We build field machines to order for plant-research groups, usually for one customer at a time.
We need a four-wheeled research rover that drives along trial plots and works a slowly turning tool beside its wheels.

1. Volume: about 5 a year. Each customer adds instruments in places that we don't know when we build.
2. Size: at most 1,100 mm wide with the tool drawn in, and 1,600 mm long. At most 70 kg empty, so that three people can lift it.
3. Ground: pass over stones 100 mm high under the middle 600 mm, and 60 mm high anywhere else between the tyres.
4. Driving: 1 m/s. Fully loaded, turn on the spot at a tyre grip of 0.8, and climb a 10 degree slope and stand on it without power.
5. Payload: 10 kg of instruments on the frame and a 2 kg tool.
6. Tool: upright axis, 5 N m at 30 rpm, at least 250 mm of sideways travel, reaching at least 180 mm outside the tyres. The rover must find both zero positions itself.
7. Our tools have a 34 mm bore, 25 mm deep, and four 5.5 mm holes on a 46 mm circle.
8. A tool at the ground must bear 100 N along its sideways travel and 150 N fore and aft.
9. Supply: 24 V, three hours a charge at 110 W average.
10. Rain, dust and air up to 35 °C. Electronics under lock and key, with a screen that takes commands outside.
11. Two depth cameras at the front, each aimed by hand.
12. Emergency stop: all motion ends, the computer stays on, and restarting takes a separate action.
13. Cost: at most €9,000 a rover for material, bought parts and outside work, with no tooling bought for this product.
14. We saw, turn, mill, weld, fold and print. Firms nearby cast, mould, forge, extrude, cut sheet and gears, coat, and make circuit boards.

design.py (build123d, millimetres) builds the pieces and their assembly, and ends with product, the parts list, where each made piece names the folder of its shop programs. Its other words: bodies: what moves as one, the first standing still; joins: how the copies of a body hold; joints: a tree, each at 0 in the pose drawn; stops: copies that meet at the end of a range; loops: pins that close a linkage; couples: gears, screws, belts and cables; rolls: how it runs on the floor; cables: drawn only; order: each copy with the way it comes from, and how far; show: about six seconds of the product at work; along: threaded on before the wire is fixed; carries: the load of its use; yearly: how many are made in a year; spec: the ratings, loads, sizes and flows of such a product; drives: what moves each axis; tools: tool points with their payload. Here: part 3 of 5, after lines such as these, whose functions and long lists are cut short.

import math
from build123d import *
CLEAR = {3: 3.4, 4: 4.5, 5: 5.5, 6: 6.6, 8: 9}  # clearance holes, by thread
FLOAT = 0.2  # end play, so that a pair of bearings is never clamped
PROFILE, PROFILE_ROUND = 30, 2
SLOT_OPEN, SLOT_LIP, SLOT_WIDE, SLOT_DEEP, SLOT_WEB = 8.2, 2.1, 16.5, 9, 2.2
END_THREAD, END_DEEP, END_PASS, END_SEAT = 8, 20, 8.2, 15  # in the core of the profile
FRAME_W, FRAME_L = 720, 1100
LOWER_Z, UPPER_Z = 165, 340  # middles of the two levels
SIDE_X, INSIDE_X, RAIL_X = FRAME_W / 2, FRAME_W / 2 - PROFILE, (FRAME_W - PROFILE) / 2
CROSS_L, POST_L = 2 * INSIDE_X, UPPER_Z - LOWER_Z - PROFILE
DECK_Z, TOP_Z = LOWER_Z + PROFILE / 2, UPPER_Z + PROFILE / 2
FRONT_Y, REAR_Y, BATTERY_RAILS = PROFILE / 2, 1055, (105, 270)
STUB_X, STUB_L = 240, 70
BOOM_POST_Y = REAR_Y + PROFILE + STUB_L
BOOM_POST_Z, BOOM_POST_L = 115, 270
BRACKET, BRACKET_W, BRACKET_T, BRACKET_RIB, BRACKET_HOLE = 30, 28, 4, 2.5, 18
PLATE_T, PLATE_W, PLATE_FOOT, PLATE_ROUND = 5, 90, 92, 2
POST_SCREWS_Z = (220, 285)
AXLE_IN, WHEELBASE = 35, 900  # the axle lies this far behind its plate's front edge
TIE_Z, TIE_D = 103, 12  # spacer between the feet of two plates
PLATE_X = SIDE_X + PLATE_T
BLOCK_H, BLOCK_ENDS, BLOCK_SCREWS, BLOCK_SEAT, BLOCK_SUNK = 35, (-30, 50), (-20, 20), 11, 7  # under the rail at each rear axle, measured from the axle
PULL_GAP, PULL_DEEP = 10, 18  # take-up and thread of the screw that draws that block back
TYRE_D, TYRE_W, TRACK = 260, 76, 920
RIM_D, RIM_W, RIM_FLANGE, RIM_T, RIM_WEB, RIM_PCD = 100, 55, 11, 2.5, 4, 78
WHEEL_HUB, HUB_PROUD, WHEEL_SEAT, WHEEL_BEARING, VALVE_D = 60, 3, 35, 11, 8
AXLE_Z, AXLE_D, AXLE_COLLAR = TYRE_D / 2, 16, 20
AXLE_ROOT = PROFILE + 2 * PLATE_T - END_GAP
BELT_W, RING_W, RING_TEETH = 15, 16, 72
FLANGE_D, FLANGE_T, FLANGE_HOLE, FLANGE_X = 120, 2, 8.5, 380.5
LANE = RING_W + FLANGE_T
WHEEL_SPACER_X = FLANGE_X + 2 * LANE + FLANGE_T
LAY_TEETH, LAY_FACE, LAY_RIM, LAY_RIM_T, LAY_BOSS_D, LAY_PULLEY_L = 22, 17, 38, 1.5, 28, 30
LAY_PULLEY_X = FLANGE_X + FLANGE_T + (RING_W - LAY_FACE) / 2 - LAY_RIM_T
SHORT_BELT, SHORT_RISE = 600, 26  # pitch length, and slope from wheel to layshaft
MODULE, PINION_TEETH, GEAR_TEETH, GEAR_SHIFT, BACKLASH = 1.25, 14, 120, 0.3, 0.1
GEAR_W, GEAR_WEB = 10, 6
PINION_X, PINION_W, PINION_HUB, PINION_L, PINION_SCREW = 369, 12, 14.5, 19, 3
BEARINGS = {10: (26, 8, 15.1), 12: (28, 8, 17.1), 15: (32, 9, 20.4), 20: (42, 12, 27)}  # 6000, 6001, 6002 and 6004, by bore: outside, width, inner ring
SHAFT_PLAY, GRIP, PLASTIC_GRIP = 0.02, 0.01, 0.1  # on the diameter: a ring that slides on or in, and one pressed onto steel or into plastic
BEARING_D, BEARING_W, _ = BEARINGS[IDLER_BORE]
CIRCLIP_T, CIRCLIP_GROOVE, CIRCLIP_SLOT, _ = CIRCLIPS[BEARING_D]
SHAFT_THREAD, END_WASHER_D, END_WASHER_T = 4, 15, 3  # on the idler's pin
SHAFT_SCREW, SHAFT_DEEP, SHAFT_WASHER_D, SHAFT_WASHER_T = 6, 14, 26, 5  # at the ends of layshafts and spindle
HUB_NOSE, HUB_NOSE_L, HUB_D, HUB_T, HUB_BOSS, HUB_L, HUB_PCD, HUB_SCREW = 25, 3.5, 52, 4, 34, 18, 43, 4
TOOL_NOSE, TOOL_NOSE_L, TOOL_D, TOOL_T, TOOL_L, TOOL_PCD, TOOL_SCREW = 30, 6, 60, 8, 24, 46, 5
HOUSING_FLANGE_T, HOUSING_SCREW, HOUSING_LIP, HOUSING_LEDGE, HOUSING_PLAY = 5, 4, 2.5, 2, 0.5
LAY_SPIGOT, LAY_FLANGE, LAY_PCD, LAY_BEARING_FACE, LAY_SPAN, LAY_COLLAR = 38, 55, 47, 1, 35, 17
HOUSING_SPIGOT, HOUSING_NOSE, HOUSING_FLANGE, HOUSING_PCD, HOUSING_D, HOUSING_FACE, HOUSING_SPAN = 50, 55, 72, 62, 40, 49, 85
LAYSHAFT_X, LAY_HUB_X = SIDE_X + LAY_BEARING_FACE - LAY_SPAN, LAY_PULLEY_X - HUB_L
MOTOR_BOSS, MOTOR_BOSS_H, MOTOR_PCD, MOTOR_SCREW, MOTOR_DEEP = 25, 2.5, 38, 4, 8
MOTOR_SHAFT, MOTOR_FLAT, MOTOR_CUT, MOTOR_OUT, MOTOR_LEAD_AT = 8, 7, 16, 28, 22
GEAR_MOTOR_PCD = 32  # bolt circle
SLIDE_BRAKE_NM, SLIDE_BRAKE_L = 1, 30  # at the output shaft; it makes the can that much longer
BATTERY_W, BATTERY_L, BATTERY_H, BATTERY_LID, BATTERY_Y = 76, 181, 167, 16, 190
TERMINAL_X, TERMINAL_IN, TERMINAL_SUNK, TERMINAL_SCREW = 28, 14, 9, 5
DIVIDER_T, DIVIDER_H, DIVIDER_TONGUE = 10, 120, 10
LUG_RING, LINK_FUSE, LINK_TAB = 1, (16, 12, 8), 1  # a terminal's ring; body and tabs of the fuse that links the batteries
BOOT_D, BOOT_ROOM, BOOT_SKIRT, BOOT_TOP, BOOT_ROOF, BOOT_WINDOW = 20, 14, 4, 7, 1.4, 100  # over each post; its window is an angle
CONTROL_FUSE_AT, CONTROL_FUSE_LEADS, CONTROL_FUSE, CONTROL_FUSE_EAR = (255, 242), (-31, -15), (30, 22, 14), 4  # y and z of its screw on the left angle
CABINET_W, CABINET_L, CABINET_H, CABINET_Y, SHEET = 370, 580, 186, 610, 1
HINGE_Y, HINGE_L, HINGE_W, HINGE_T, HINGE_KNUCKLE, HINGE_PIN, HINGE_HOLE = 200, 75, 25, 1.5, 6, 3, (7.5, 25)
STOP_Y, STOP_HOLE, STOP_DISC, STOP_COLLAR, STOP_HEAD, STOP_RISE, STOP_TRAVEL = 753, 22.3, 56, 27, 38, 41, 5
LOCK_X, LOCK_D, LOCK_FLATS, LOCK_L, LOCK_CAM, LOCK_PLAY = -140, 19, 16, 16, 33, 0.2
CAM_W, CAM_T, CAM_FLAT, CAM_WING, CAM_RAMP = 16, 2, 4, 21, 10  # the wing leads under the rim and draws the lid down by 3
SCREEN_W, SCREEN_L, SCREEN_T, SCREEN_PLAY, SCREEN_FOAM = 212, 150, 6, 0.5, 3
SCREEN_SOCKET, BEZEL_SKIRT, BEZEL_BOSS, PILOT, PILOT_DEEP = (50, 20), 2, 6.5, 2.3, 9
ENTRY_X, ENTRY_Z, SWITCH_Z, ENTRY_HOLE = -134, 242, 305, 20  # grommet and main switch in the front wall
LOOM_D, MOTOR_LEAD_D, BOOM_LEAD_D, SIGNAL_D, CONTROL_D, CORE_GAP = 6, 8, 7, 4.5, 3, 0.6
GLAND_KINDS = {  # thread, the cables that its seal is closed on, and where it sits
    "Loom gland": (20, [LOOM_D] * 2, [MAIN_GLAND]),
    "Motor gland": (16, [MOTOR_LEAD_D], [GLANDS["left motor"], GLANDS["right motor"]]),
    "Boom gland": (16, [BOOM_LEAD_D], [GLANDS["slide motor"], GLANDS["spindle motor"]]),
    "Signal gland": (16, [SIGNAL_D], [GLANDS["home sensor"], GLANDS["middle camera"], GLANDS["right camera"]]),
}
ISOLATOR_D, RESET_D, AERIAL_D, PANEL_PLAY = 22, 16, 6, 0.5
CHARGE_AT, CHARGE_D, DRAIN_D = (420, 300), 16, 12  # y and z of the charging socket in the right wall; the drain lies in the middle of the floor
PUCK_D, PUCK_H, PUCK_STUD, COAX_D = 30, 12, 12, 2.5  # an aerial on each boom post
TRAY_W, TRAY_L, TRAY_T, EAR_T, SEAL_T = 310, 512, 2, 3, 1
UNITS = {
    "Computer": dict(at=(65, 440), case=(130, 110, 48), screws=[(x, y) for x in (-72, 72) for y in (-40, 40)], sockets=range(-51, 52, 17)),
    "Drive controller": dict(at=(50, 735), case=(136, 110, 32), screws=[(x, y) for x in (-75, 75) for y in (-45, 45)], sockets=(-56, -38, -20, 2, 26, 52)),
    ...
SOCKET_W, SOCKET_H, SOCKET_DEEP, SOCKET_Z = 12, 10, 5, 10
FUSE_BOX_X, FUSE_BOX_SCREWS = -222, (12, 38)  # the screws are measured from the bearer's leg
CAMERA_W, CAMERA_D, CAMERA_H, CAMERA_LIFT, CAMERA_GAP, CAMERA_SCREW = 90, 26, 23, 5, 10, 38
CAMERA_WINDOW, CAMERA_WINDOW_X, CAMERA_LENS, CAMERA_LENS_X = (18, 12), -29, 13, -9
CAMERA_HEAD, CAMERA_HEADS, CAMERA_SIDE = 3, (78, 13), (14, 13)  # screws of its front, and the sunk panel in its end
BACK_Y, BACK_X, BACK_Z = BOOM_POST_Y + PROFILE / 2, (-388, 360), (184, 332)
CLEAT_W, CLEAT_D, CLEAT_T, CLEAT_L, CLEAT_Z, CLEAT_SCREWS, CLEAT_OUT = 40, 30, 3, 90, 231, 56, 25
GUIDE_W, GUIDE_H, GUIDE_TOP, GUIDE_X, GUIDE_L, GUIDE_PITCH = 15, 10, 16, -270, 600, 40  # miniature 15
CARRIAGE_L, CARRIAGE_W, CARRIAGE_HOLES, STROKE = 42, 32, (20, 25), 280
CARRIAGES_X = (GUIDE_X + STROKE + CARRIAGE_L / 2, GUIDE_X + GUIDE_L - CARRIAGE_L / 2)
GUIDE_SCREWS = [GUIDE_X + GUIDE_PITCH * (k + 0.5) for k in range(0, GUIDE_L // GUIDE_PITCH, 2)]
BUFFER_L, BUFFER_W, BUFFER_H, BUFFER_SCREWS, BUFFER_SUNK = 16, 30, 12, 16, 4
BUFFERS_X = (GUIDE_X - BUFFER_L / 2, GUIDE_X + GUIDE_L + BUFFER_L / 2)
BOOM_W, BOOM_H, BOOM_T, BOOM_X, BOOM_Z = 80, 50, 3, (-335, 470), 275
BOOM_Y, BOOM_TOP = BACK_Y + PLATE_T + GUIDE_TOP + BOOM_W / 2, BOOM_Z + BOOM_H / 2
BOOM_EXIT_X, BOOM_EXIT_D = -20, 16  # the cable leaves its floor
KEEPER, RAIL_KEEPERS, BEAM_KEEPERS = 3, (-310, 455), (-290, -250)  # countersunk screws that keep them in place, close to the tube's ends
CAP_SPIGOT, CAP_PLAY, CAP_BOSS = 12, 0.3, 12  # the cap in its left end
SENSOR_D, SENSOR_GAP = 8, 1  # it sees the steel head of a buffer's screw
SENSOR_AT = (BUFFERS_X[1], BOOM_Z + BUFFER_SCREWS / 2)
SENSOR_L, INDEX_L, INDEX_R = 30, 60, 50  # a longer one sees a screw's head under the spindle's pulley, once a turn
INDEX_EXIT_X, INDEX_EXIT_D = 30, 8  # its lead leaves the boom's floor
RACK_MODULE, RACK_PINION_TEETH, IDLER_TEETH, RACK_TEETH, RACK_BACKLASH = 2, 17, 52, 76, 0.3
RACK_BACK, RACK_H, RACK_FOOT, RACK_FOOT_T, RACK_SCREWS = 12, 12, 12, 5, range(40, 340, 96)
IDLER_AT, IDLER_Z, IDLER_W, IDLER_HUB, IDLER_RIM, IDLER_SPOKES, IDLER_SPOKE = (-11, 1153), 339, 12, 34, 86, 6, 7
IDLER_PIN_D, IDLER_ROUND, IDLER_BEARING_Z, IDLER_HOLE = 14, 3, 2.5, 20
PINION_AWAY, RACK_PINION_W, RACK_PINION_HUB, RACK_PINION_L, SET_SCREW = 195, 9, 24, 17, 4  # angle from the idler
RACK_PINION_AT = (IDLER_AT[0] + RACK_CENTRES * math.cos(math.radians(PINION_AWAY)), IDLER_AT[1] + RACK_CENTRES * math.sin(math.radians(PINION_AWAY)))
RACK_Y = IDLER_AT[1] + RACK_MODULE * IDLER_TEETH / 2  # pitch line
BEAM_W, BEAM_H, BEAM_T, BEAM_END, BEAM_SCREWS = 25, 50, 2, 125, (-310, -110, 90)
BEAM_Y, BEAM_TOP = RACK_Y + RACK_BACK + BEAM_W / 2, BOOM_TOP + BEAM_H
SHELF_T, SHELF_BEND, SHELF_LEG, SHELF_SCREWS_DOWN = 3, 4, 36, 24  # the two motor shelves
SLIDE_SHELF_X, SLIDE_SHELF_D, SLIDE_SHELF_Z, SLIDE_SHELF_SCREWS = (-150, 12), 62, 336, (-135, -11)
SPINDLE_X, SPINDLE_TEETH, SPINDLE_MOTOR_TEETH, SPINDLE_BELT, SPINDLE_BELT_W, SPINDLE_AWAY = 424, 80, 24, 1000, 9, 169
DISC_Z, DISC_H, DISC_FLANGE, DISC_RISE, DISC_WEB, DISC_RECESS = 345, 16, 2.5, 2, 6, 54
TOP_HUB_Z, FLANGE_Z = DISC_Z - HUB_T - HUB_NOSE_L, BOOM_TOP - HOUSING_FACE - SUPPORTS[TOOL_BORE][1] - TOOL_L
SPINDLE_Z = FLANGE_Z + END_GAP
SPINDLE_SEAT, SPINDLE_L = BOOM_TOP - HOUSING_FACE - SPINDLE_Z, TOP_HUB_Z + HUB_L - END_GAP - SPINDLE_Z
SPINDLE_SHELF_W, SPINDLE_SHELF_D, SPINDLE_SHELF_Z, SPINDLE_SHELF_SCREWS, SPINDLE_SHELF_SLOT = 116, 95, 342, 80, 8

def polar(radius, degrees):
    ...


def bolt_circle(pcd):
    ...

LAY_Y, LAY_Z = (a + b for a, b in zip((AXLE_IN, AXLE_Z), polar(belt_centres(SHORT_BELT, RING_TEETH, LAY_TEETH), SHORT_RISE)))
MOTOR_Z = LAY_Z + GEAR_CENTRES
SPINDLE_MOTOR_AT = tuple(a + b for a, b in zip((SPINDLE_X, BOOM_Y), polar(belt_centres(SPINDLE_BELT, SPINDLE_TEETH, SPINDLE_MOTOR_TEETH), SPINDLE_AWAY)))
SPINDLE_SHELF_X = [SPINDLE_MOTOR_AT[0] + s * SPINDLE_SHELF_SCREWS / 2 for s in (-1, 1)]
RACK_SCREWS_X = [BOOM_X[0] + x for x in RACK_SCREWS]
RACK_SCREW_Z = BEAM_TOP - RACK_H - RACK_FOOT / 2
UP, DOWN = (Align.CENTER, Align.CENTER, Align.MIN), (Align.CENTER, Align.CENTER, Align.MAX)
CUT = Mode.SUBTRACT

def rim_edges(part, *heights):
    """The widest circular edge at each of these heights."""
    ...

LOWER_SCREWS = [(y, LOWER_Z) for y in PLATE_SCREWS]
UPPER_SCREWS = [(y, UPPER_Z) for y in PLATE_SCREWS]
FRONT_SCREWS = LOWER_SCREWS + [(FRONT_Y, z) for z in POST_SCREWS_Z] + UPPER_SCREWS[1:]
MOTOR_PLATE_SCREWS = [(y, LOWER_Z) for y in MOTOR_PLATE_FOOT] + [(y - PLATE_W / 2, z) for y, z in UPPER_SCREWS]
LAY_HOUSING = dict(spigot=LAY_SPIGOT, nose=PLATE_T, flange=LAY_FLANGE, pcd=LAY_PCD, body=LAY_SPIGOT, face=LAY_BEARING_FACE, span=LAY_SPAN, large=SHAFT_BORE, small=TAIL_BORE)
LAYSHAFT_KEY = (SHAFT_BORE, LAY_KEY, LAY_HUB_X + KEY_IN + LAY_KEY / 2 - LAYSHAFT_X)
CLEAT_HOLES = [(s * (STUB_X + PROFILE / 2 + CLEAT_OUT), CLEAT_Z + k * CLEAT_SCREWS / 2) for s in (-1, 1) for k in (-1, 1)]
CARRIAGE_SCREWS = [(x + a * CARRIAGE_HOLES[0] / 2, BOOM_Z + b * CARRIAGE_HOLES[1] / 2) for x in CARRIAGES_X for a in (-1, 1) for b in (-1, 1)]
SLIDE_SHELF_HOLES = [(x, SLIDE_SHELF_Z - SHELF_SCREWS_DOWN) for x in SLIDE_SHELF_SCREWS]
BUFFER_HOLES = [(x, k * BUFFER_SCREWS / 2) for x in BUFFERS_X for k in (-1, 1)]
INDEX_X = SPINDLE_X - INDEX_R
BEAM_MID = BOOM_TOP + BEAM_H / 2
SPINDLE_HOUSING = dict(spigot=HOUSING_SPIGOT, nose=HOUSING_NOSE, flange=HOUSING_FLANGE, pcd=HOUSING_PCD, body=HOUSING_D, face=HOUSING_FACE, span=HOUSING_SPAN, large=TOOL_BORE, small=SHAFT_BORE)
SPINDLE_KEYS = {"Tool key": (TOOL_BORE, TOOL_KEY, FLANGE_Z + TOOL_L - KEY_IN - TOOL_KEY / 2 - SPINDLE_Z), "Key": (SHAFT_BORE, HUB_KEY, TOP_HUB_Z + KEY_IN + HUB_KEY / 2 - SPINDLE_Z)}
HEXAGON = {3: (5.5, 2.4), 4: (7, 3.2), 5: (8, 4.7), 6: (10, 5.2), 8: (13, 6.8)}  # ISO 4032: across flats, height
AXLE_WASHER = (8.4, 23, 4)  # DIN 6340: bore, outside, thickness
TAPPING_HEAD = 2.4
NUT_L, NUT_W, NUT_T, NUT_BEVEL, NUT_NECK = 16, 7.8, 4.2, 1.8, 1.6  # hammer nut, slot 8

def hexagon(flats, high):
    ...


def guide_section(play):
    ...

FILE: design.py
def make_guide_rail():
    with BuildPart() as rail:
        extrude(guide_section(0), amount=GUIDE_L)
        with Locations((GUIDE_L / 2, 0, GUIDE_H)), GridLocations(GUIDE_PITCH, 0, GUIDE_L // GUIDE_PITCH, 1):
            CounterBoreHole(3.5 / 2, 3, 4.5)
    return rail.part


def make_carriage():
    with BuildPart() as carriage:
        with Locations((0, 0, GUIDE_TOP)):
            Box(27, CARRIAGE_W, 12, align=DOWN)
        with Locations((0, 0, GUIDE_TOP - 0.6)):
            Box(CARRIAGE_L, CARRIAGE_W - 1, 11.4, align=DOWN)  # end caps
        extrude(guide_section(0.05), amount=CARRIAGE_L, both=True, mode=CUT)
        with Locations((0, 0, GUIDE_TOP)), GridLocations(*CARRIAGE_HOLES, 2, 2):
            Hole(3 / 2, 4)
    return carriage.part


# ---------------------------------------------------------------- bought: electrics and cabinet fittings
TERMINAL_Y, TERMINAL_Z = TERMINAL_IN - BATTERY_L / 2, BATTERY_H - TERMINAL_SUNK
BATTERY_X = (DIVIDER_T + BATTERY_W) / 2
BATTERY_LEAD_D = 5


def make_battery():
    with BuildPart() as battery:
        Box(BATTERY_W, BATTERY_L, BATTERY_H, align=UP)
        fillet(battery.edges().filter_by(Axis.Z), 3)
        with BuildSketch(Plane.XY.offset(BATTERY_H - BATTERY_LID)):
            Rectangle(BATTERY_W, BATTERY_L)
            RectangleRounded(BATTERY_W - 1.2, BATTERY_L - 1.2, 2.4, mode=CUT)
        extrude(amount=1, mode=CUT)  # seam of the lid
        with Locations(*[(s * TERMINAL_X, TERMINAL_Y, TERMINAL_Z) for s in (-1, 1)]):
            with Locations((0, 0, -3)):
                Box(BATTERY_W - 2 * TERMINAL_X + 2, 2 * TERMINAL_IN + 2, BATTERY_LID, align=UP, mode=CUT)
            Cylinder(6, 3, align=DOWN)
            Hole(TERMINAL_SCREW / 2, 9)
    return battery.part


def make_ring_terminal(wire, ring, sleeve):
    """For a lead of that diameter, which leaves toward +x."""
    axis = wire / 2 + 0.3
    with BuildPart() as terminal:
        Cylinder(ring / 2, LUG_RING, align=UP)
        Box(10, ring / 2, LUG_RING, align=(Align.MIN, Align.CENTER, Align.MIN))
        Hole(5.3 / 2)
        with Locations(Plane.YZ.offset(8.3) * Pos(0, axis)):
            Cylinder(sleeve / 2, 13.5, align=UP)
        with Locations(Plane.YZ.offset(15) * Pos(0, axis)):
            Cylinder(sleeve / 2 - 0.6, 8, align=UP, mode=CUT)
    return terminal.part


def make_link_fuse():
    """Its tabs lie on z = 0, on the two inner posts."""
    apart = 2 * (BATTERY_X - TERMINAL_X)
    with BuildPart() as fuse:
        with BuildSketch():
            SlotCenterToCenter(apart, LINK_FUSE[1])
            with GridLocations(apart, 0, 2, 1):
                Circle(5.3 / 2, mode=CUT)
        extrude(amount=LINK_TAB)
        with Locations((0, 0, LINK_TAB + 0.5)):
            Box(*LINK_FUSE)
    return fuse.part


def make_terminal_boot():
    """It grips the head of the post's bolt, which stands on z = 0; the leads leave toward +x."""
    with BuildPart() as boot:
        with Locations((0, 0, BOOT_TOP)):
            Cylinder(BOOT_D / 2, BOOT_TOP + BOOT_SKIRT, align=DOWN)
        fillet(boot.edges().sort_by(Axis.Z)[-1], 1)
        Cylinder(BOOT_ROOM / 2, BOOT_SKIRT, align=DOWN, mode=CUT)
        add(hexagon(HEXAGON[TERMINAL_SCREW][0] - PLASTIC_GRIP, BOOT_TOP / 2), mode=CUT)
        with BuildSketch(Plane.XY.offset(-BOOT_SKIRT)):
            Polygon((0, 0), polar(BOOT_D, -BOOT_WINDOW / 2), polar(BOOT_D, BOOT_WINDOW / 2), align=None)
            Circle(BOOT_ROOM / 2 - 0.5, mode=CUT)
        extrude(amount=BOOT_SKIRT + BOOT_TOP - BOOT_ROOF, mode=CUT)
    return boot.part


def make_fuse_box():
    """Its screws lie on the y axis, as the bearer's holes; the red lead enters at -y, the black one at +x, and the loom leaves upward."""
    with BuildPart() as box:
        with Locations((0, 8)):
            Box(26, 76, EAR_T, align=UP)
        with Locations((0, -12)):
            Box(26, 36, 24, align=UP)
        fillet(box.edges().filter_by(Axis.Z), 2)
        with Locations(*[(0, y, EAR_T) for y in FUSE_BOX_SCREWS]):
            Hole(CLEAR[4] / 2)
        with Locations(Plane.XZ.offset(30) * Pos(0, 12), Plane.YZ.offset(13) * Pos(-15, 12)):
            Cylinder(3.5, 12, mode=CUT)
        with Locations((0, -15, 24)):
            Cylinder(7, 12, mode=CUT)
    return box.part


def make_control_fuse():
    """Its screw lies at the origin, and both leads come from -y."""
    long, wide, high = CONTROL_FUSE
    with BuildPart() as holder:
        with Locations((sum(CONTROL_FUSE_LEADS) / 2, 0)):
            Box(long, wide, high, align=UP)
        Box(wide, high, CONTROL_FUSE_EAR, align=UP)
        Hole(CLEAR[4] / 2)
        with Locations(*[Plane.XZ.offset(wide / 2) * Pos(x, high / 2) for x in CONTROL_FUSE_LEADS]):
            Hole(CONTROL_D / 2 + 0.1, 5)
    return holder.part


def eared_unit(name, fins=0):
    """A case on a base with its screw holes; fins run along y, and the sockets face +y."""
    (wide, long, high), screws = UNITS[name]["case"], UNITS[name]["screws"]
    with BuildPart() as unit:
        Box(wide, long, high, align=UP)
        Box(max(wide, 2 * max(x for x, _ in screws) + 10), max(long, 2 * max(y for _, y in screws) + 10), EAR_T, align=UP)
        fillet(unit.edges().filter_by(Axis.Z), 2)
        if fins:
            with Locations((0, 0, high)), GridLocations(wide / (fins + 1), 0, fins, 1):
                Box(wide / (fins + 1) - 2.5, long, high / 2, mode=CUT)
        with Locations(*[(x, long / 2, SOCKET_Z) for x in UNITS[name]["sockets"]]):
            Box(SOCKET_W, 2 * SOCKET_DEEP, SOCKET_H, mode=CUT)
        with Locations(*screws):
            Hole(CLEAR[4] / 2)
    return unit.part


def make_computer():
    return eared_unit("Computer", 15)


def make_drive_controller():
    return eared_unit("Drive controller", 13)


def make_contactor():
    with BuildPart() as contactor:
        add(eared_unit("Contactor"))
        with Locations((0, 0, 20)):
            Cylinder(20, 35, align=UP)
        with Locations((0, 0, 55)):
            Box(3, 36, 14, align=UP)  # barrier between its studs
            with GridLocations(22, 0, 2, 1):
                add(hexagon(10, 6))
                Cylinder(3, 12, align=UP)
    return contactor.part


def make_fuse_block():
    with BuildPart() as block:
        add(eared_unit("Fuse block"))
        with Locations((0, 0, 22)), GridLocations(24, 14, 2, 3):
            Box(19, 5, 9, align=UP)  # blade fuses
    return block.part


def make_converter():
    return eared_unit("Converter", 9)


def make_inertial_sensor():
    return eared_unit("Inertial sensor")


def make_receiver():
    return eared_unit("Receiver")


def make_screen():
    with BuildPart() as screen:
        Box(SCREEN_W, SCREEN_L, SCREEN_T, align=DOWN)
        with Locations((0, 0, -SCREEN_T)):
            Box(*SCREEN_SOCKET, 10, align=DOWN)  # sockets, which reach through the lid
    return screen.part


def make_camera():
    """Its back lies on y = 0 and it looks to -y."""
    with BuildPart() as camera:
        Box(CAMERA_W, CAMERA_D, CAMERA_H, align=(Align.CENTER, Align.MAX, Align.CENTER))
        fillet(camera.edges().filter_by(Axis.Y), 1.5)
        with BuildSketch(Plane.XZ.offset(CAMERA_D)):
            RectangleRounded(CAMERA_W - 6, CAMERA_H - 4, 1)
        extrude(amount=-0.6, mode=CUT)
        with Locations(Plane.XZ.offset(CAMERA_D - 0.6)), GridLocations(*CAMERA_HEADS, 2, 2):
            Cylinder(CAMERA_HEAD / 2, 0.6, align=UP)
        with BuildSketch(Plane.YZ.offset(-CAMERA_W / 2)):
            with Locations((-CAMERA_D / 2, 0)):
                RectangleRounded(*CAMERA_SIDE, 1)
        extrude(amount=1.5, mode=CUT)
        add(make_camera_optics(), mode=CUT)
        with Locations(*[Plane.XZ * Pos(s * CAMERA_SCREW, CAMERA_H / 4) for s in (-1, 1)]):
            Cylinder(3 / 2, 6, align=UP, mode=CUT)
        with Locations(Plane.YZ.offset(CAMERA_W / 2) * Pos(-CAMERA_D / 2, 0)):
            Cylinder(4.5, 14, align=UP)  # screw-locked plug
    return camera.part


def make_camera_optics():
    with BuildPart() as optics:
        with BuildSketch(Plane.XZ.offset(CAMERA_D - 3)):
            with Locations((CAMERA_WINDOW_X, 0)):
                RectangleRounded(*CAMERA_WINDOW, 1)
            with Locations((CAMERA_LENS_X, 0)):
                Circle(CAMERA_LENS / 2)
        extrude(amount=2.6)
        with Locations(Plane.XZ.offset(CAMERA_D - 3) * Pos(CAMERA_LENS_X, 0)):
            Cylinder(CAMERA_LENS / 2, 6, align=UP)
        fillet(optics.edges().group_by(Axis.Y)[0], 1)
        with Locations(Plane.XZ.offset(CAMERA_D - 3) * Pos((CAMERA_WINDOW_X + CAMERA_LENS_X) / 2, 0)):
            Box(CAMERA_LENS_X - CAMERA_WINDOW_X, 8, 2, align=DOWN)
    return optics.part


def cable_ways(leads):
    """Holes that close on these cables, side by side along y."""
    with BuildSketch() as ways:
        with GridLocations(0, leads[0] + CORE_GAP, 1, len(leads)):
            Circle(leads[0] / 2 + 0.05)
    return ways.sketch


def make_gland(name):
    """It seats on the wall's outer face at z = 0."""
    d, leads, _ = GLAND_KINDS[name]
    flats, high = {16: (19, 23), 20: (25, 27)}[d]
    with BuildPart() as gland:
        Cylinder(0.48 * flats, high, align=UP)
        fillet(gland.edges().sort_by(Axis.Z)[-1], 0.18 * flats)
        with Locations((0, 0, 1), (0, 0, 0.33 * high)):
            add(hexagon(flats, 0.24 * high))
        Cylinder(d / 2, 8, align=DOWN)
        extrude(cable_ways(leads), amount=high, both=True, mode=CUT)
    return gland.part


def make_panel_nut(d, flats, high):
    with BuildPart() as nut:
        add(hexagon(flats, high))
        Hole(d / 2)
    return nut.part


def make_grommet(hole, leads, wall):
    with BuildPart() as grommet:
        with Locations((0, 0, 0), (0, 0, -wall - 2)):
            Cylinder(hole * 5 / 8, 2, align=UP)
        fillet(rim_edges(grommet, 2, -wall - 2), 1)
        Cylinder(hole / 2, wall, align=DOWN)
        if leads:
            extrude(cable_ways(leads), amount=wall + 2, both=True, mode=CUT)
    return grommet.part


def make_main_switch():
    with BuildPart() as switch:
        Cylinder(ENTRY_HOLE / 2 + 2, 2, align=UP)
        Cylinder(ENTRY_HOLE / 2 - 1.7, 4.5, align=UP)
        fillet(switch.edges().sort_by(Axis.Z)[-1], 1.5)
        Cylinder(ENTRY_HOLE / 2 - 0.2, 14, align=DOWN)
        with Locations((0, 0, -SHEET)):
            Box(ENTRY_HOLE + 0.6, 4, 3, align=DOWN)  # the wings that snap behind the wall
        with Locations((0, 0, -14)), GridLocations(0, 7, 1, 2):
            Box(4.8, 0.8, 8, align=DOWN)
    return switch.part


def make_isolator():
    """It goes in from behind the wall, which lies on z = 0."""
    with BuildPart() as isolator:
        Cylinder(ISOLATOR_D / 2, 16, align=UP)
        Box(ISOLATOR_D - 2, 6, 30, align=UP)  # key
        Cylinder(22, 28, align=DOWN)
        with Locations((0, 0, -28)), GridLocations(24, 0, 2, 1):
            Cylinder(4, 14, align=DOWN)
    return isolator.part


def make_reset_button():
    with BuildPart() as button:
        Cylinder(RESET_D / 2 + 1, 2, align=UP)
        Cylinder(RESET_D / 2 - 2, 3.5, align=UP)
        Cylinder(RESET_D / 2, 18, align=DOWN)
        with Locations((0, 0, -18)), GridLocations(7, 0, 2, 1):
            Box(0.6, 3, 5, align=DOWN)
    return button.part


def make_aerial():
    """Its stud points down, and its lead leaves toward +x."""
    with BuildPart() as aerial:
        Cylinder(PUCK_D / 2, PUCK_H, align=UP)
        fillet(aerial.edges().sort_by(Axis.Z)[-1], 4)
        Cylinder(END_THREAD / 2, PUCK_STUD, align=DOWN)
        with Locations(Plane.YZ.offset(PUCK_D / 2) * Pos(0, PUCK_H / 3)):
            Cylinder(COAX_D / 2 + 0.1, 8, mode=CUT)
    return aerial.part


def make_aerial_socket():
    """With the plug of the aerial's lead on it."""
    with BuildPart() as socket:
        add(hexagon(9.5, 2))
        Cylinder(AERIAL_D / 2, 16, align=UP)
        with Locations((0, 0, 5)):
            add(hexagon(8, 6))
        Cylinder(AERIAL_D / 2, 10, align=DOWN)
    return socket.part

def make_charge_socket():
    with BuildPart() as socket:
        Cylinder(CHARGE_D / 2 + 2, 2, align=UP)
        Cylinder(CHARGE_D / 2 + 1, 12, align=UP)  # its screw cap
        fillet(socket.edges().sort_by(Axis.Z)[-1], 1.5)
        Cylinder(CHARGE_D / 2, 12, align=DOWN)
        with Locations((0, 0, -12)), GridLocations(7, 0, 2, 1):
            Cylinder(1.25, 5, align=DOWN)
    return socket.part


def make_drain():
    """Water leaves by its bore, and air passes its filter."""
    with BuildPart() as drain:
        add(hexagon(17, 7))
        Cylinder(DRAIN_D / 2, 7, align=DOWN)
        with Locations((0, 0, 5)):
            Cylinder(3, 12, align=DOWN, mode=CUT)
        with Locations(Plane.YZ * Pos(0, 3.5), Plane.YZ * Pos(0, -SHEET - 1)):
            Cylinder(1, 20, mode=CUT)
    return drain.part


def make_drain_nut():
    with BuildPart() as nut:
        add(make_panel_nut(DRAIN_D, 17, 5))
        Box(20, 3, 4, mode=CUT)  # lets the water through at the floor
    return nut.part


def make_sensor(length):
    with BuildPart() as sensor:
        Cylinder(SENSOR_D / 2, length, align=UP)
    return sensor.part


def make_stop_body():
    with BuildPart() as body:
        Cylinder(STOP_COLLAR / 2, 18, align=UP)
        Cylinder(STOP_DISC / 2, 1.5, align=UP)
        fillet(body.edges().sort_by(Axis.Z)[-1], 1.2)
        Cylinder(22 / 2, 13, align=DOWN)
        with Locations((0, 0, 18)):
            Hole(9.1, STOP_TRAVEL + 4)  # the head's stem slides here
    return body.part


def make_stop_head():
    with BuildPart() as head:
        with BuildSketch(Plane.XZ):
            with BuildLine():
                Polyline((0, STOP_RISE), (0, 14), (9, 14), (9, 18 + STOP_TRAVEL), (STOP_HEAD / 2 - 4, 18 + STOP_TRAVEL), (STOP_HEAD / 2, STOP_RISE - 9), (STOP_HEAD / 2, STOP_RISE - 4))
                RadiusArc((STOP_HEAD / 2, STOP_RISE - 4), (0, STOP_RISE), -47.125)
            make_face()
        revolve(axis=Axis.Z)
    return head.part


def make_stop_contacts():
    with BuildPart() as contacts:
        with Locations((0, 0, -13)):
            Box(29.5, 29.5, 6, align=DOWN)
            with GridLocations(10, 0, 2, 1):
                Box(9.7, 38, 34, align=DOWN)
        with Locations((0, 0, -39)), GridLocations(10, 38, 2, 2):
            Box(4.5, 12, 4.5, mode=CUT)  # the wires go in here
    return contacts.part


def make_lock_barrel():
    with BuildPart() as barrel:
        Cylinder(LOCK_D / 2, LOCK_L, align=DOWN)
        Box(LOCK_D, LOCK_FLATS, 2 * LOCK_L, mode=Mode.INTERSECT)
        Cylinder(11.5, 2.5, align=UP)
        chamfer(barrel.edges().group_by(Axis.Z)[-1], 1)
        Hole(6.55)
    return barrel.part


def make_lock_plug():
    with BuildPart() as plug:
        with Locations((0, 0, 2.5)):
            Cylinder(6.5, 2.5 + LOCK_L + LOCK_PLAY, align=DOWN)
            Box(2.3, 7.8, 1.6, mode=CUT)  # keyway, down to its sprung shutter
        with Locations((0, 0, -LOCK_L - LOCK_PLAY)):
            Box(7, 7, 2, align=DOWN)  # drives the cam
    return plug.part


def make_lock_cam():
    """Drawn locked, toward +x, with the screw that keeps it on the plug; its wing slopes down toward -y."""
    top, drop = -LOCK_L - LOCK_PLAY, (CAM_WING - CAM_FLAT) * math.tan(math.radians(CAM_RAMP))
    ramp = [(CAM_W / 2, top), (-CAM_FLAT, top), (-CAM_WING, top - drop)]
    with BuildPart() as cam:
        with BuildSketch(Plane.YZ):
            Polygon(*ramp, *[(y, z - CAM_T) for y, z in reversed(ramp)], align=None)
        extrude(amount=LOCK_CAM, both=True)
        with BuildSketch():
            Circle(CAM_W / 2)
            Polygon((0, CAM_W / 2), (0, -CAM_W / 2), (CAM_W, -CAM_WING), (LOCK_CAM, -CAM_WING), (LOCK_CAM, CAM_W / 2), align=None)
            Circle(LOCK_CAM, mode=Mode.INTERSECT)
            Rectangle(7, 7, mode=CUT)
        extrude(amount=2 * top, mode=Mode.INTERSECT)
        with Locations((0, 0, top - CAM_T)):
            Cylinder(CAM_FLAT + 1, 3, align=DOWN)
    return cam.part


def hinge_leaf(side, knuckles):
    """Open flat: its back lies on z = 0 and the pin runs along y."""
    third = HINGE_L / 3
    with BuildPart() as leaf:
        with Locations((side * (HINGE_W + HINGE_KNUCKLE + 0.4) / 4, 0)):
            Box((HINGE_W - HINGE_KNUCKLE - 0.4) / 2, HINGE_L, HINGE_T, align=UP)
        with Locations(*[(0, k * third) for k in knuckles]):
            with Locations((side * HINGE_KNUCKLE / 2, 0)):
                Box(HINGE_KNUCKLE - 1, third - 0.1, HINGE_T, align=UP)
            with Locations((0, 0, HINGE_KNUCKLE / 2)):
                Cylinder(HINGE_KNUCKLE / 2, third - 0.1, rotation=(90, 0, 0))
        with Locations(*[(side * HINGE_HOLE[0], k * HINGE_HOLE[1]) for k in (-1, 1)]):
            Hole(3.3 / 2)
    return leaf.part


def make_fixed_leaf():
    with BuildPart() as leaf:
        add(hinge_leaf(-1, (-1, 1)))
        with Locations((0, 0, HINGE_KNUCKLE / 2)):
            Cylinder(HINGE_PIN / 2, HINGE_L, rotation=(90, 0, 0))
    return leaf.part


def make_moving_leaf():
    with BuildPart() as leaf:
        add(hinge_leaf(1, (0,)))
        with Locations((0, 0, HINGE_KNUCKLE / 2)):
            Cylinder(HINGE_PIN / 2 + 0.03, HINGE_L, rotation=(90, 0, 0), mode=CUT)
    return leaf.part


# ---------------------------------------------------------------- where each copy lies, what it moves with, and when it goes in
X, Y, Z = Vector(1, 0, 0), Vector(0, 1, 0), Vector(0, 0, 1)
SIDES = {"left": -1, "right": 1}
AT, BODIES, JOINS, ORDER, COUPLES, JOINTS = {}, {"frame": []}, [], [], [], []


def numbers(vector):
    return [round(v, 3) + 0 for v in Vector(vector)]


def place(origin, z=Z, x=None):
    """The piece's own z and x point these ways."""
    return Plane(Vector(origin), x or (Y if abs(z.X) > 0.9 else X), z).location


def flat(degrees):
    return Vector(*polar(1, degrees))


def upright(degrees):
    return Vector(0, *polar(1, degrees))


def copy(name, where, body="frame"):
    AT.setdefault(name, []).append(where)
    BODIES.setdefault(body, []).append(f"{name}-{len(AT[name])}")
    return BODIES[body][-1]


def location(this):
    name, number = this.rsplit("-", 1)
    return AT[name][int(number) - 1]


def way_of(where, local=Z):
    return (where * Pos(local)).position - where.position


def fit(steps, copies, way=None, travel=40, **more):
    step = {"put": [copies] if isinstance(copies, str) else copies, **more}
    steps.append(step if way is None else {**step, "from": numbers(way), "travel": travel})
    return copies


def bench(name):
    """The steps of a group that is built aside."""
    ORDER.append({"group": name, "steps": []})
    return ORDER[-1]["steps"]


def fasten(steps, name, places, body="frame", travel=30, **more):
    """Screws, nuts or washers that all go in the same way, along their own z."""
    return fit(steps, [copy(name, where, body) for where in places], way_of(places[0]), travel, **more)


def locked(screws, mate):
    """Screws that turn or shake are set with thread locker."""
    JOINS.extend([screw, mate, "glue"] for screw in screws)


def joint(name, on, at, axis, kind="hinge", **more):
    JOINTS.append({"name": name, "type": kind, "on": on, "moves": name, "at": numbers(at), "axis": numbers(axis), **more})


def meshing(turn, teeth, toward, other):
    """How a gear of `other` teeth stands that meshes with one that stands at `turn`, and lies toward that angle from it."""
    return toward + 180 + (180 - (turn - toward) * teeth) / other


# ---------------------------------------------------------------- frame
SLOT_NUTS, BENCHES, OPEN_ENDS = {}, {}, {}


def profile(name, start, way, length):
    """A profile on the bench, with the nuts that are slid into its slots."""
    this = copy(name, place(start, way))
    BENCHES[this], SLOT_NUTS[this], OPEN_ENDS[this] = bench(this + " with nuts"), (way, []), {}
    fit(BENCHES[this], this)
    fit(BENCHES[this], SLOT_NUTS[this][1], way, length + NUT_L)
    return this


def slot_screw(rail, spot, out, grip, name=None):
    """A screw through `grip` of metal into a nut in that profile's slot."""
    along, nuts = SLOT_NUTS[rail]
    nuts.append(copy("Slot nut", place(Vector(spot) - out * SLOT_LIP, out, along)))
    return copy(name or ("Screw M6x12" if grip > 3 else "Screw M6x10"), place(Vector(spot) + out * grip, out))


def bracket(corner, first, u, second, v):
    """Screwed to `first` on the bench by its leg along u; the leg along v is screwed to `second` when they meet."""
    corner = Vector(corner)
    fit(BENCHES[first], copy("Corner bracket", place(corner, u.cross(v), u)), v)
    fit(BENCHES[first], slot_screw(first, corner + u * BRACKET_HOLE, v, BRACKET_T), v, 16)
    OPEN_ENDS[second].setdefault(first, []).append((slot_screw(second, corner + v * BRACKET_HOLE, u, BRACKET_T), u))


def erect(this, way, *meets):
    fit(ORDER, f"@{this} with nuts", way, 60)
    for other in meets:
        for screw, out in OPEN_ENDS[other].get(this, []) + OPEN_ENDS[this].get(other, []):
            fit(ORDER, screw, out, 70)


def side_plate(name, side, x, y):
    """Its face nearer the rover's middle lies at x."""
    return copy(name, place((min(side * x, side * (x + PLATE_T)), y, 0), X))


def plate_screws(side, y, spots, travel=20):
    carrier = lambda z: {LOWER_Z: lower, UPPER_Z: upper}.get(z, front_posts)[side]
    fit(ORDER, [slot_screw(carrier(z), (side * SIDE_X, y + v, z), X * side, PLATE_T) for v, z in spots], X * side, travel)


HALF = PROFILE / 2
lower = {s: profile("Lower rail", (s * RAIL_X, 0, LOWER_Z), Y, FRAME_L) for s in (-1, 1)}
upper = {s: profile("Upper rail", (s * RAIL_X, 0, UPPER_Z), Y, FRAME_L) for s in (-1, 1)}
front_posts = {s: profile("Post", (s * RAIL_X, FRONT_Y, DECK_Z), Z, POST_L) for s in (-1, 1)}
rear_posts = {s: profile("Post", (s * RAIL_X, REAR_Y, DECK_Z), Z, POST_L) for s in (-1, 1)}
battery_rails = {y: profile("Cross rail", (-INSIDE_X, y, LOWER_Z), X, CROSS_L) for y in BATTERY_RAILS}
rear_rails = {z: profile("Cross rail", (-INSIDE_X, REAR_Y, z), X, CROSS_L) for z in (LOWER_Z, UPPER_Z)}
front_rail = profile("Front rail", (-INSIDE_X, FRONT_Y, UPPER_Z), X, CROSS_L)
stubs = {(s, z): profile("Stub", (s * STUB_X, REAR_Y + HALF, z), Y, STUB_L) for s in (-1, 1) for z in rear_rails}
boom_posts = {s: profile("Boom post", (s * STUB_X, BOOM_POST_Y, BOOM_POST_Z), Z, BOOM_POST_L) for s in (-1, 1)}

for s in (-1, 1):
    for y, toward in zip(BATTERY_RAILS, (1, -1)):
        bracket((s * INSIDE_X, y + toward * HALF, LOWER_Z), battery_rails[y], X * -s, lower[s], Y * toward)
    for z, rail, toward in ((LOWER_Z, lower[s], 1), (UPPER_Z, upper[s], -1)):
        bracket((s * INSIDE_X, REAR_Y - HALF, z), rear_rails[z], X * -s, rail, -Y)
        bracket((s * RAIL_X, REAR_Y - HALF, z + toward * HALF), rear_posts[s], Z * toward, rail, -Y)
        for k in (-1, 1):
            bracket((s * STUB_X + k * HALF, REAR_Y + HALF, z), stubs[s, z], Y, rear_rails[z], X * k)
    bracket((s * STUB_X, BOOM_POST_Y - HALF, DECK_Z), boom_posts[s], Z, stubs[s, LOWER_Z], -Y)

erect(lower[-1], None)
for rail in (*battery_rails.values(), rear_rails[LOWER_Z]):
    erect(rail, X, lower[-1])
erect(lower[1], X, *battery_rails.values(), rear_rails[LOWER_Z])
for s in (-1, 1):
    erect(rear_posts[s], Z, lower[s])
    fit(ORDER, side_plate("Front drop plate", s, SIDE_X, 0), X * s)
    plate_screws(s, 0, LOWER_SCREWS)
    erect(front_posts[s], Z)
    plate_screws(s, 0, [spot for spot in FRONT_SCREWS if spot[1] in POST_SCREWS_Z])
    erect(upper[s], Z, rear_posts[s])
    plate_screws(s, 0, UPPER_SCREWS[1:])
    fit(ORDER, side_plate("Rear drop plate", s, SIDE_X, WHEELBASE), X * s)
    plate_screws(s, WHEELBASE, UPPER_SCREWS)  # these and the rear inner plate's are tightened once the belts are; all stay within reach
    for y in (0, WHEELBASE):
        fit(ORDER, side_plate("Inner plate", s, INSIDE_X - PLATE_T, y), X * -s)
        fit(ORDER, [slot_screw(lower[s], (s * INSIDE_X, y + v, z), X * -s, PLATE_T) for v, z in LOWER_SCREWS], X * -s, 20)
erect(rear_rails[UPPER_Z], Z, *upper.values())
erect(front_rail, Z)
for s in (-1, 1):
    fasten(ORDER, "Screw M8x50", [place((s * PLATE_X, FRONT_Y, UPPER_Z), X * s)], travel=60)
    for z in rear_rails:
        erect(stubs[s, z], Y, rear_rails[z])
    erect(boom_posts[s], Y, stubs[s, LOWER_Z])
    for z in rear_rails:
        locked(fasten(ORDER, "Screw M8x35", [place((s * STUB_X, BACK_Y - SLOT_DEEP, z), Y)], travel=55), stubs[s, z])


# ---------------------------------------------------------------- drives and wheels
def round_about(where, pcd, z):
    return [where * Pos(x, y, z) for x, y in bolt_circle(pcd)]


def bearing(steps, name, where, inner_body, outer_body, way=None, travel=40):
    return fit(steps, [copy(name + " inner ring", where, inner_body), copy(name + " outer ring", where, outer_body)], way, travel)


def shaft_unit(name, body, fixed, shaft, at, seat, housing, sizes, rings, circlip):
    """A shaft with both bearings pressed on, in its housing, where retaining compound holds the outer rings; `seat` is the housing's place."""
    steps, way = bench(name), way_of(seat)
    shaft = fit(steps, copy(shaft, at, body))
    feet = (sizes["face"] - BEARINGS[sizes["large"]][1], sizes["face"] - sizes["span"])
    pairs = [bearing(steps, ring, seat * Pos(0, 0, z), body, fixed, way * k, 70) for ring, z, k in zip(rings, feet, (1, -1))]
    housing = fit(steps, copy(housing, seat, fixed), -way, 130)
    for inner, outer in pairs:
        JOINS.extend([[inner, shaft, "press"], [outer, housing, "glue"]])
    JOINS.append([fit(steps, copy(circlip, seat * Pos(0, 0, sizes["face"]), fixed), way, 70), housing, "snap"])
    return shaft


def shaft_screw(steps, where, body, shaft):
    """It clamps all that lies on the shaft's end against the bearing's inner ring."""
    fasten(steps, "Shaft washer", [where], body)
    locked(fasten(steps, "Screw M6x16", [where * Pos(0, 0, SHAFT_WASHER_T)], body), shaft)


def axle_screw(where):
    fasten(ORDER, "Axle washer", [where])
    return fasten(ORDER, "Screw M8x20", [where * Pos(0, 0, AXLE_WASHER[2])])


def set_screw(steps, hub, where, z, d, long, body):
    """It bears on the flat of a motor's shaft."""
    locked(fasten(steps, f"Set screw M{d}x{long}", [where * Pos(MOTOR_FLAT - MOTOR_SHAFT / 2 + long, 0, z) * Rot(0, 90, 0)], body, 25), hub)


def wheel(name, side, y, lanes):
    """Axle, wheel and pulley rings. Gives the rings, outermost first."""
    on_axle = lambda x, way=1: place((side * x, y, AXLE_Z), X * side * way)
    if lanes > 1:
        fit(ORDER, copy("Axle sleeve", on_axle(INSIDE_X)), -Y, 60)
    else:
        fit(ORDER, copy("Axle block", place((side * RAIL_X, y, AXLE_Z), Z, Y)), -Z, 70)
    axle = fit(ORDER, copy("Axle", on_axle(PLATE_X - AXLE_ROOT)), X * side, 60)
    locked(axle_screw(on_axle(INSIDE_X - PLATE_T, -1)), axle)
    fit(ORDER, copy("Plate spacer", place((side * INSIDE_X, y, TIE_Z), X * side)), -Y, 60)
    fasten(ORDER, "Bolt M6x50", [place((side * PLATE_X, y, TIE_Z), X * side)], travel=60)
    fasten(ORDER, "Lock nut M6", [place((side * (INSIDE_X - PLATE_T), y, TIE_Z), X * -side)])
    faces, rings = [WHEEL_SPACER_X - FLANGE_T - k * LANE for k in range(lanes + 1)], []  # the flanges' inner faces
    for k, x in enumerate(faces[:-1]):
        steps = bench(f"{name} ring {k + 1}")
        rings.append(fit(steps, copy("Pulley ring", on_axle(x - RING_W + FLOAT / 2), name)))
        JOINS.extend([sleeve, rings[-1], "press"] for sleeve in fasten(steps, "Ring sleeve", round_about(on_axle(x - RING_W), RIM_PCD, 0), name))
    steps, middle = bench(name), on_axle(TRACK / 2)
    tyre = fit(steps, [copy(part, middle, name) for part in ("Tyre", "Inner tube", "Rim")] + [copy("Wheel bearings", middle)])[0]  # the outer rings turn with the rim
    bolts = fasten(steps, "Cap screw M8x90", round_about(middle, RIM_PCD, RIM_WEB / 2), name, 130)
    fasten(steps, "Wheel pilot", [on_axle((TRACK - RIM_WEB) / 2, -1)], name, 100)
    fit(steps, [copy("Wheel spacer", where, name) for where in round_about(on_axle(WHEEL_SPACER_X), RIM_PCD, 0)], X * -side, 100)
    for k, x in enumerate(faces):
        if k:
            fit(steps, f"@{name} ring {k}", X * -side, 60)
        fit(steps, copy("Pulley flange", on_axle(x), name), X * -side, 60)
    for where in round_about(on_axle(faces[-1], -1), RIM_PCD, 0):
        nearest = min(bolts, key=lambda bolt: (location(bolt).position - where.position).length)
        locked(fasten(steps, "Flange nut M8", [where], name, 40), nearest)
    fit(ORDER, "@" + name, X * side, 150)
    locked(axle_screw(on_axle((TRACK + WHEEL_HUB) / 2)), axle)
    joint(name, "frame", middle.position, X)
    TYRES.append([name, tyre])
    return rings


TYRES, MOTORS = [], {}
for side, s in SIDES.items():
    lay, rotor, front, rear = (f"{side} {part}" for part in ("layshaft", "motor", "front wheel", "rear wheel"))
    on_lay = lambda x, turn=SHORT_RISE: place((s * x, LAY_Y, LAY_Z), X * s, upright(turn))
    on_motor = lambda x, turn=meshing(SHORT_RISE, GEAR_TEETH, 90, PINION_TEETH): place((s * x, LAY_Y, MOTOR_Z), X * s, upright(turn))
    gear_x, seat = LAY_HUB_X + HUB_NOSE_L + HUB_T, on_lay(SIDE_X, 0)
    layshaft = shaft_unit(lay + " unit", lay, "frame", "Layshaft", on_lay(LAYSHAFT_X), seat, "Layshaft housing", LAY_HOUSING, ("Shaft bearing", "Large bearing"), "Layshaft circlip")
    steps = bench(side + " gear")
    hub = fit(steps, copy("Hub", on_lay(LAY_HUB_X), lay))
    gear = fit(steps, copy("Drive gear", on_lay(gear_x), lay), X * s)
    locked(fasten(steps, "Screw M4x10", round_about(on_lay(gear_x), HUB_PCD, GEAR_WEB), lay), hub)
    steps = bench(side + " drive")
    motor_plate = fit(steps, side_plate("Motor plate", s, SIDE_X, LAY_Y))
    fit(steps, f"@{lay} unit", X * -s, 70)
    locked(fasten(steps, "Screw M4x10", round_about(seat * Rot(180, 0, 0), LAY_PCD, HOUSING_FLANGE_T), travel=50), motor_plate)
    MOTORS[front] = [copy("Drive motor", on_motor(SIDE_X, 0)), copy("Drive motor shaft", on_motor(SIDE_X), rotor)]
    fit(steps, MOTORS[front] + [copy("Drive motor cap", on_motor(SIDE_X, 0))], X * -s, 50)
    fasten(steps, "Screw M4x10", round_about(on_motor(PLATE_X, 0), MOTOR_PCD, 0))
    motor_pinion = fit(steps, copy("Motor pinion", on_motor(PINION_X), rotor), X * s)
    set_screw(steps, motor_pinion, on_motor(PINION_X), (PINION_W + PINION_L) / 2, PINION_SCREW, 4, rotor)
    fasten(steps, "Support washer", [on_lay(LAYSHAFT_X + LAY_SPAN)], lay, 60)
    fit(steps, copy("Layshaft key", on_lay(LAYSHAFT_X + LAYSHAFT_KEY[2]), lay), path=[numbers(upright(SHORT_RISE) * 3.5), [s * 60, 0, 0]])
    fit(steps, f"@{side} gear", X * s, 70)
    pulley = fit(steps, copy("Layshaft pulley", on_lay(LAY_PULLEY_X), lay), X * s)
    shaft_screw(steps, on_lay(LAY_PULLEY_X + LAY_PULLEY_L), lay, layshaft)
    fit(ORDER, f"@{side} drive", X * s, 130)
    plate_screws(s, LAY_Y, MOTOR_PLATE_SCREWS[2:])  # loosely, until the short belt is tight
    front_rings, rear_rings = wheel(front, s, AXLE_IN, 2), wheel(rear, s, AXLE_IN + WHEELBASE, 1)
    on_lane = lambda lane, turn: place((s * (FLANGE_X + FLANGE_T + RING_W / 2 + lane * LANE), AXLE_IN, AXLE_Z), X * s, upright(turn))
    short = fit(ORDER, copy("Short belt", on_lane(0, SHORT_RISE)), in_place="wound")
    long = fit(ORDER, copy("Long belt", on_lane(1, 0)), in_place="wound")
    # The motor plate is levered back and locked through the gear's windows; the rear axle is drawn back by its screw and locked from below
    plate_screws(s, LAY_Y, MOTOR_PLATE_SCREWS[:2], 60)
    under = Vector(s * RAIL_X, AXLE_IN + WHEELBASE, LOWER_Z - HALF)
    anchor = under + Y * (BLOCK_ENDS[1] + PULL_GAP)
    fit(ORDER, copy("Corner bracket", place(anchor, Y.cross(-Z), Y)), -Z)
    fit(ORDER, slot_screw(lower[s], anchor + Y * BRACKET_HOLE, -Z, BRACKET_T), -Z)
    locked(fasten(ORDER, "Screw M6x25", [place(anchor + Y * BRACKET_T - Z * BRACKET_HOLE, Y)], travel=60), f"Axle block-{len(AT['Axle block'])}")
    fit(ORDER, [slot_screw(lower[s], under + Y * y, -Z, BLOCK_H - BLOCK_SUNK, "Cap screw M6x35") for y in BLOCK_SCREWS], -Z, 60)
    joint(lay, "frame", on_lay(gear_x).position, X)
    joint(rotor, "frame", on_motor(PINION_X).position, X)
    COUPLES += [
        {"follows": rear, "drive": front, "between": [rear_rings[0], front_rings[0]], "belt": long},
        {"follows": lay, "drive": front, "between": [pulley, front_rings[1]], "belt": short},
        {"follows": rotor, "drive": lay, "ratio": -GEAR_TEETH / PINION_TEETH, "between": [motor_pinion, gear]},
    ]


# ---------------------------------------------------------------- boom
def gear_motor(steps, where, turn, fixed, turning, name="Gear motor"):
    """It hangs under a shelf; `where` is its mounting face."""
    parts = fit(steps, [copy(name + " gearbox", where, fixed), copy(name + " shaft", where * Rot(0, 0, turn), turning), copy(name + " can", where, fixed)], -Z, 50)[:2]
    fasten(steps, "Screw M4x8", round_about(where, GEAR_MOTOR_PCD, SHELF_T), fixed)
    joint(turning, fixed, where.position, Z)
    return parts


BOOM_FRONT = BOOM_Y - BOOM_W / 2
on_boom_front = lambda x, z=0, out=0: place((x, BOOM_FRONT - out, BOOM_Z + z), -Y)
on_spindle = lambda z, way=Z, turn=SPINDLE_AWAY: place((SPINDLE_X, BOOM_Y, z), way, flat(turn))
joint("boom", "frame", (0, BOOM_FRONT, BOOM_Z), X, "slide", range=[0, STROKE])
joint("spindle", "boom", (SPINDLE_X, BOOM_Y, BOOM_TOP), Z)

spindle = shaft_unit("spindle unit", "spindle", "boom", "Spindle", on_spindle(SPINDLE_Z), on_spindle(BOOM_TOP, -Z, 0), "Bearing housing", SPINDLE_HOUSING, ("Tool bearing", "Shaft bearing"), "Spindle circlip")

steps = bench("spindle pulley")
top_hub = fit(steps, copy("Hub", on_spindle(TOP_HUB_Z), "spindle"))
large_pulley = fit(steps, copy("Spindle pulley", on_spindle(DISC_Z), "spindle"), Z)
locked(fasten(steps, "Screw M4x10", round_about(on_spindle(DISC_Z), HUB_PCD, DISC_WEB), "spindle"), top_hub)
fasten(steps, "Tapping screw", [place((INDEX_X, BOOM_Y, DISC_Z), -Z)], "spindle")

steps = bench("spindle drive")
fit(steps, copy("Spindle shelf", place((SPINDLE_MOTOR_AT[0], BEAM_Y + BEAM_W / 2, SPINDLE_SHELF_Z)), "boom"))
MOTORS["spindle"] = gear_motor(steps, place((*SPINDLE_MOTOR_AT, SPINDLE_SHELF_Z - SHELF_T)), SPINDLE_AWAY, "boom", "spindle motor")
where = place((*SPINDLE_MOTOR_AT, DISC_Z), Z, flat(SPINDLE_AWAY))
small_pulley = fit(steps, copy("Spindle motor pulley", where, "spindle motor"), Z)
set_screw(steps, small_pulley, where, DISC_H / 2, SET_SCREW, 8, "spindle motor")

steps = bench("boom")
boom = fit(steps, copy("Boom", place((0, BOOM_Y, BOOM_Z)), "boom"))
housing_nuts = [copy("Clinch nut M4", where, "boom") for where in round_about(on_spindle(BOOM_TOP, -Z, 0), HOUSING_PCD, BOOM_T)]
JOINS += [[nut, boom, "press"] for nut in fit(steps, housing_nuts, path=[[0, 0, -10], [BOOM_X[1] - SPINDLE_X + 40, 0, 0]])]
# Each strip is held by its end, at the tube's open mouth, until its two keepers are in
fit(steps, copy("Rail strip", on_boom_front(0, 0, -BOOM_T), "boom"), -X, BOOM_X[1] - BOOM_X[0])
fasten(steps, "Sunk screw M3x8", [on_boom_front(x) for x in RAIL_KEEPERS], "boom")
fit(steps, copy("Beam strip", place((0, BEAM_Y, BOOM_TOP - BOOM_T)), "boom"), -X, GUIDE_L)
fasten(steps, "Sunk screw M3x8", [place((x, BEAM_Y, BOOM_TOP)) for x in BEAM_KEEPERS], "boom")
for name, x in (("Boom grommet", BOOM_EXIT_X), ("Index grommet", INDEX_EXIT_X)):
    JOINS.append([fasten(steps, name, [place((x, BOOM_Y, BOOM_Z - BOOM_H / 2), -Z)], "boom")[0], boom, "snap"])
on_cap = place((BOOM_X[0], BOOM_Y, BOOM_Z), X)
cap = fit(steps, copy("Boom cap", on_cap, "boom"), -X)
JOINS.append([fasten(steps, "Boom grommet", [on_cap * Rot(180, 0, 0) * Pos(0, 0, BOOM_T)], "boom")[0], cap, "snap"])
fasten(steps, "Tapping screw", [place((BOOM_X[0] + CAP_SPIGOT / 2, BOOM_Y, BOOM_Z - BOOM_H / 2), -Z)], "boom")
carriages = [copy("Carriage", on_boom_front(x)) for x in CARRIAGES_X]
fit(steps, [copy("Guide rail", on_boom_front(GUIDE_X), "boom")] + carriages, -Y)
fasten(steps, "Cap screw M3x16", [on_boom_front(x, 0, GUIDE_H - 4.5) for x in GUIDE_SCREWS], "boom", aside={carriages[1]: [-GUIDE_PITCH, 0, 0]})
buffers = fit(steps, [copy("Buffer", on_boom_front(x), "boom") for x in BUFFERS_X], -Y)
fasten(steps, "Cap screw M4x20", [on_boom_front(x, z, BUFFER_H - BUFFER_SUNK) for x, z in BUFFER_HOLES], "boom")
fit(steps, copy("Rack beam", place((0, BEAM_Y, BEAM_MID)), "boom"), Z)
fasten(steps, "Screw M5x12", [place((x, BEAM_Y, BOOM_TOP + BEAM_T)) for x in BEAM_SCREWS], "boom", 70)
rack = fit(steps, copy("Rack", place((BOOM_X[0], RACK_Y, BEAM_TOP)), "boom"), -Y)
for name, y, way in (("Screw M4x12", BEAM_T, Y), ("Lock nut M4", -RACK_FOOT_T, -Y)):
    fasten(steps, name, [place((x, RACK_Y + RACK_BACK + y, RACK_SCREW_Z), way) for x in RACK_SCREWS_X], "boom", 50)
fit(steps, "@spindle unit", Z, 90)
locked(fasten(steps, "Cap screw M4x12", round_about(on_spindle(BOOM_TOP, Z, 0), HOUSING_PCD, HOUSING_FLANGE_T), "boom", 70), "Bearing housing-1")
INDEX_Z = DISC_Z - TAPPING_HEAD - SENSOR_GAP - INDEX_L
fasten(steps, "Index sensor", [place((INDEX_X, BOOM_Y, INDEX_Z))], "boom")
fasten(steps, "Sensor nut", [place((INDEX_X, BOOM_Y, BOOM_TOP))], "boom", 50)
fasten(steps, "Tool support washer", [on_spindle(SPINDLE_Z + SPINDLE_SEAT, -Z)], "spindle", 40)
fasten(steps, "Support washer", [on_spindle(SPINDLE_Z + SPINDLE_SEAT + HOUSING_SPAN)], "spindle")
for (name, (_, _, z)), way in zip(SPINDLE_KEYS.items(), (-1, 1)):
    fit(steps, copy(name, on_spindle(SPINDLE_Z + z), "spindle"), path=[numbers(flat(SPINDLE_AWAY) * 4), [0, 0, way * 40]])
tool_flange = fit(steps, copy("Tool flange", on_spindle(FLANGE_Z + TOOL_L, -Z), "spindle"), -Z)
shaft_screw(steps, on_spindle(FLANGE_Z, -Z), "spindle", spindle)
fit(steps, "@spindle pulley", Z)
shaft_screw(steps, on_spindle(TOP_HUB_Z + HUB_L), "spindle", spindle)
fit(steps, "@spindle drive", Y, 60)
for name, y, way in (("Screw M5x12", -BEAM_T, -Y), ("Lock nut M5", SHELF_T, Y)):
    fasten(steps, name, [place((x, BEAM_Y + BEAM_W / 2 + y, SPINDLE_SHELF_Z - SHELF_SCREWS_DOWN), way) for x in SPINDLE_SHELF_X], "boom", 50)
spindle_belt = fit(steps, copy("Spindle belt", on_spindle(DISC_Z + DISC_H / 2), "boom"), in_place="wound")  # laid on slack and tightened by the shelf's slots
fit(steps, copy("Rear plate", place((0, BACK_Y + PLATE_T, 0), -Y)), -Y)
fasten(steps, "Screw M3x8", [place((x, BACK_Y, z), -Y) for x, z in CARRIAGE_SCREWS])
sensor_at = lambda y: place((SENSOR_AT[0], y, SENSOR_AT[1]), -Y)
SENSOR_Y = BOOM_FRONT - BUFFER_H - SENSOR_GAP
fasten(steps, "Home sensor", [sensor_at(SENSOR_Y)])
fasten(steps, "Sensor nut", [sensor_at(BACK_Y)], travel=40)

for s in (-1, 1):
    fit(ORDER, copy("Cleat", place((s * (STUB_X + HALF), BACK_Y, CLEAT_Z), Z * -s, X * s)), X * s)
    fit(ORDER, [slot_screw(boom_posts[s], (s * (STUB_X + HALF), BOOM_POST_Y, z), X * s, CLEAT_T) for x, z in CLEAT_HOLES if s * x > 0], X * s, 20)
fit(ORDER, "@boom", Y, 100)
fasten(ORDER, "Screw M5x8", [place((x, BACK_Y - CLEAT_T, z), -Y) for x, z in CLEAT_HOLES], travel=20)

IDLER_TURN = 90 + math.degrees((IDLER_AT[0] - BOOM_X[0]) / (RACK_MODULE * IDLER_TEETH / 2))
PINION_TURN = meshing(IDLER_TURN, IDLER_TEETH, PINION_AWAY, RACK_PINION_TEETH)
on_idler = lambda z: place((*IDLER_AT, z), Z, flat(IDLER_TURN))
steps = bench("idler")
idler = fit(steps, copy("Idler gear", on_idler(IDLER_Z), "idler"))
JOINS.append([bearing(steps, "Bearing", on_idler(IDLER_Z + IDLER_BEARING_Z), "frame", "idler", -Z)[1], idler, "press"])
JOINS.append([fit(steps, copy("Circlip", on_idler(IDLER_Z + IDLER_BEARING_Z - CIRCLIP_T), "idler"), -Z), idler, "snap"])
steps = bench("slide drive")
fit(steps, copy("Slide shelf", place((0, BACK_Y, SLIDE_SHELF_Z), Z, -X)))
MOTORS["boom"] = gear_motor(steps, place((*RACK_PINION_AT, SLIDE_SHELF_Z - SHELF_T)), PINION_TURN, "frame", "slide motor", "Slide motor")
where = place((*RACK_PINION_AT, IDLER_Z), Z, flat(PINION_TURN))
rack_pinion = fit(steps, copy("Rack pinion", where, "slide motor"), Z)
set_screw(steps, rack_pinion, where, (RACK_PINION_W + RACK_PINION_L) / 2, SET_SCREW, 8, "slide motor")
fit(ORDER, "@slide drive", Z, 170 + SLIDE_BRAKE_L)
fasten(ORDER, "Screw M5x8", [place((x, BACK_Y - SHELF_T, z), -Y) for x, z in SLIDE_SHELF_HOLES], travel=20)
fasten(ORDER, "Idler pin", [on_idler(SLIDE_SHELF_Z)])
fit(ORDER, "@idler", Z)
fasten(ORDER, "End washer", [on_idler(IDLER_Z + IDLER_BEARING_Z + BEARING_W)])
fasten(ORDER, "Screw M4x25", [on_idler(IDLER_Z + IDLER_BEARING_Z + BEARING_W + END_WASHER_T)])
fasten(ORDER, "Lock nut M4", [place((*IDLER_AT, SLIDE_SHELF_Z - SHELF_T), -Z)], travel=60)
joint("idler", "frame", (*IDLER_AT, IDLER_Z), Z)
COUPLES += [
    {"follows": "idler", "drive": "boom", "ratio": -360 / (math.pi * RACK_MODULE * IDLER_TEETH), "between": [idler, rack]},
    {"follows": "slide motor", "drive": "idler", "ratio": -IDLER_TEETH / RACK_PINION_TEETH, "between": [rack_pinion, idler]},
    {"follows": "spindle motor", "drive": "spindle", "between": [small_pulley, large_pulley], "belt": spindle_belt},
]
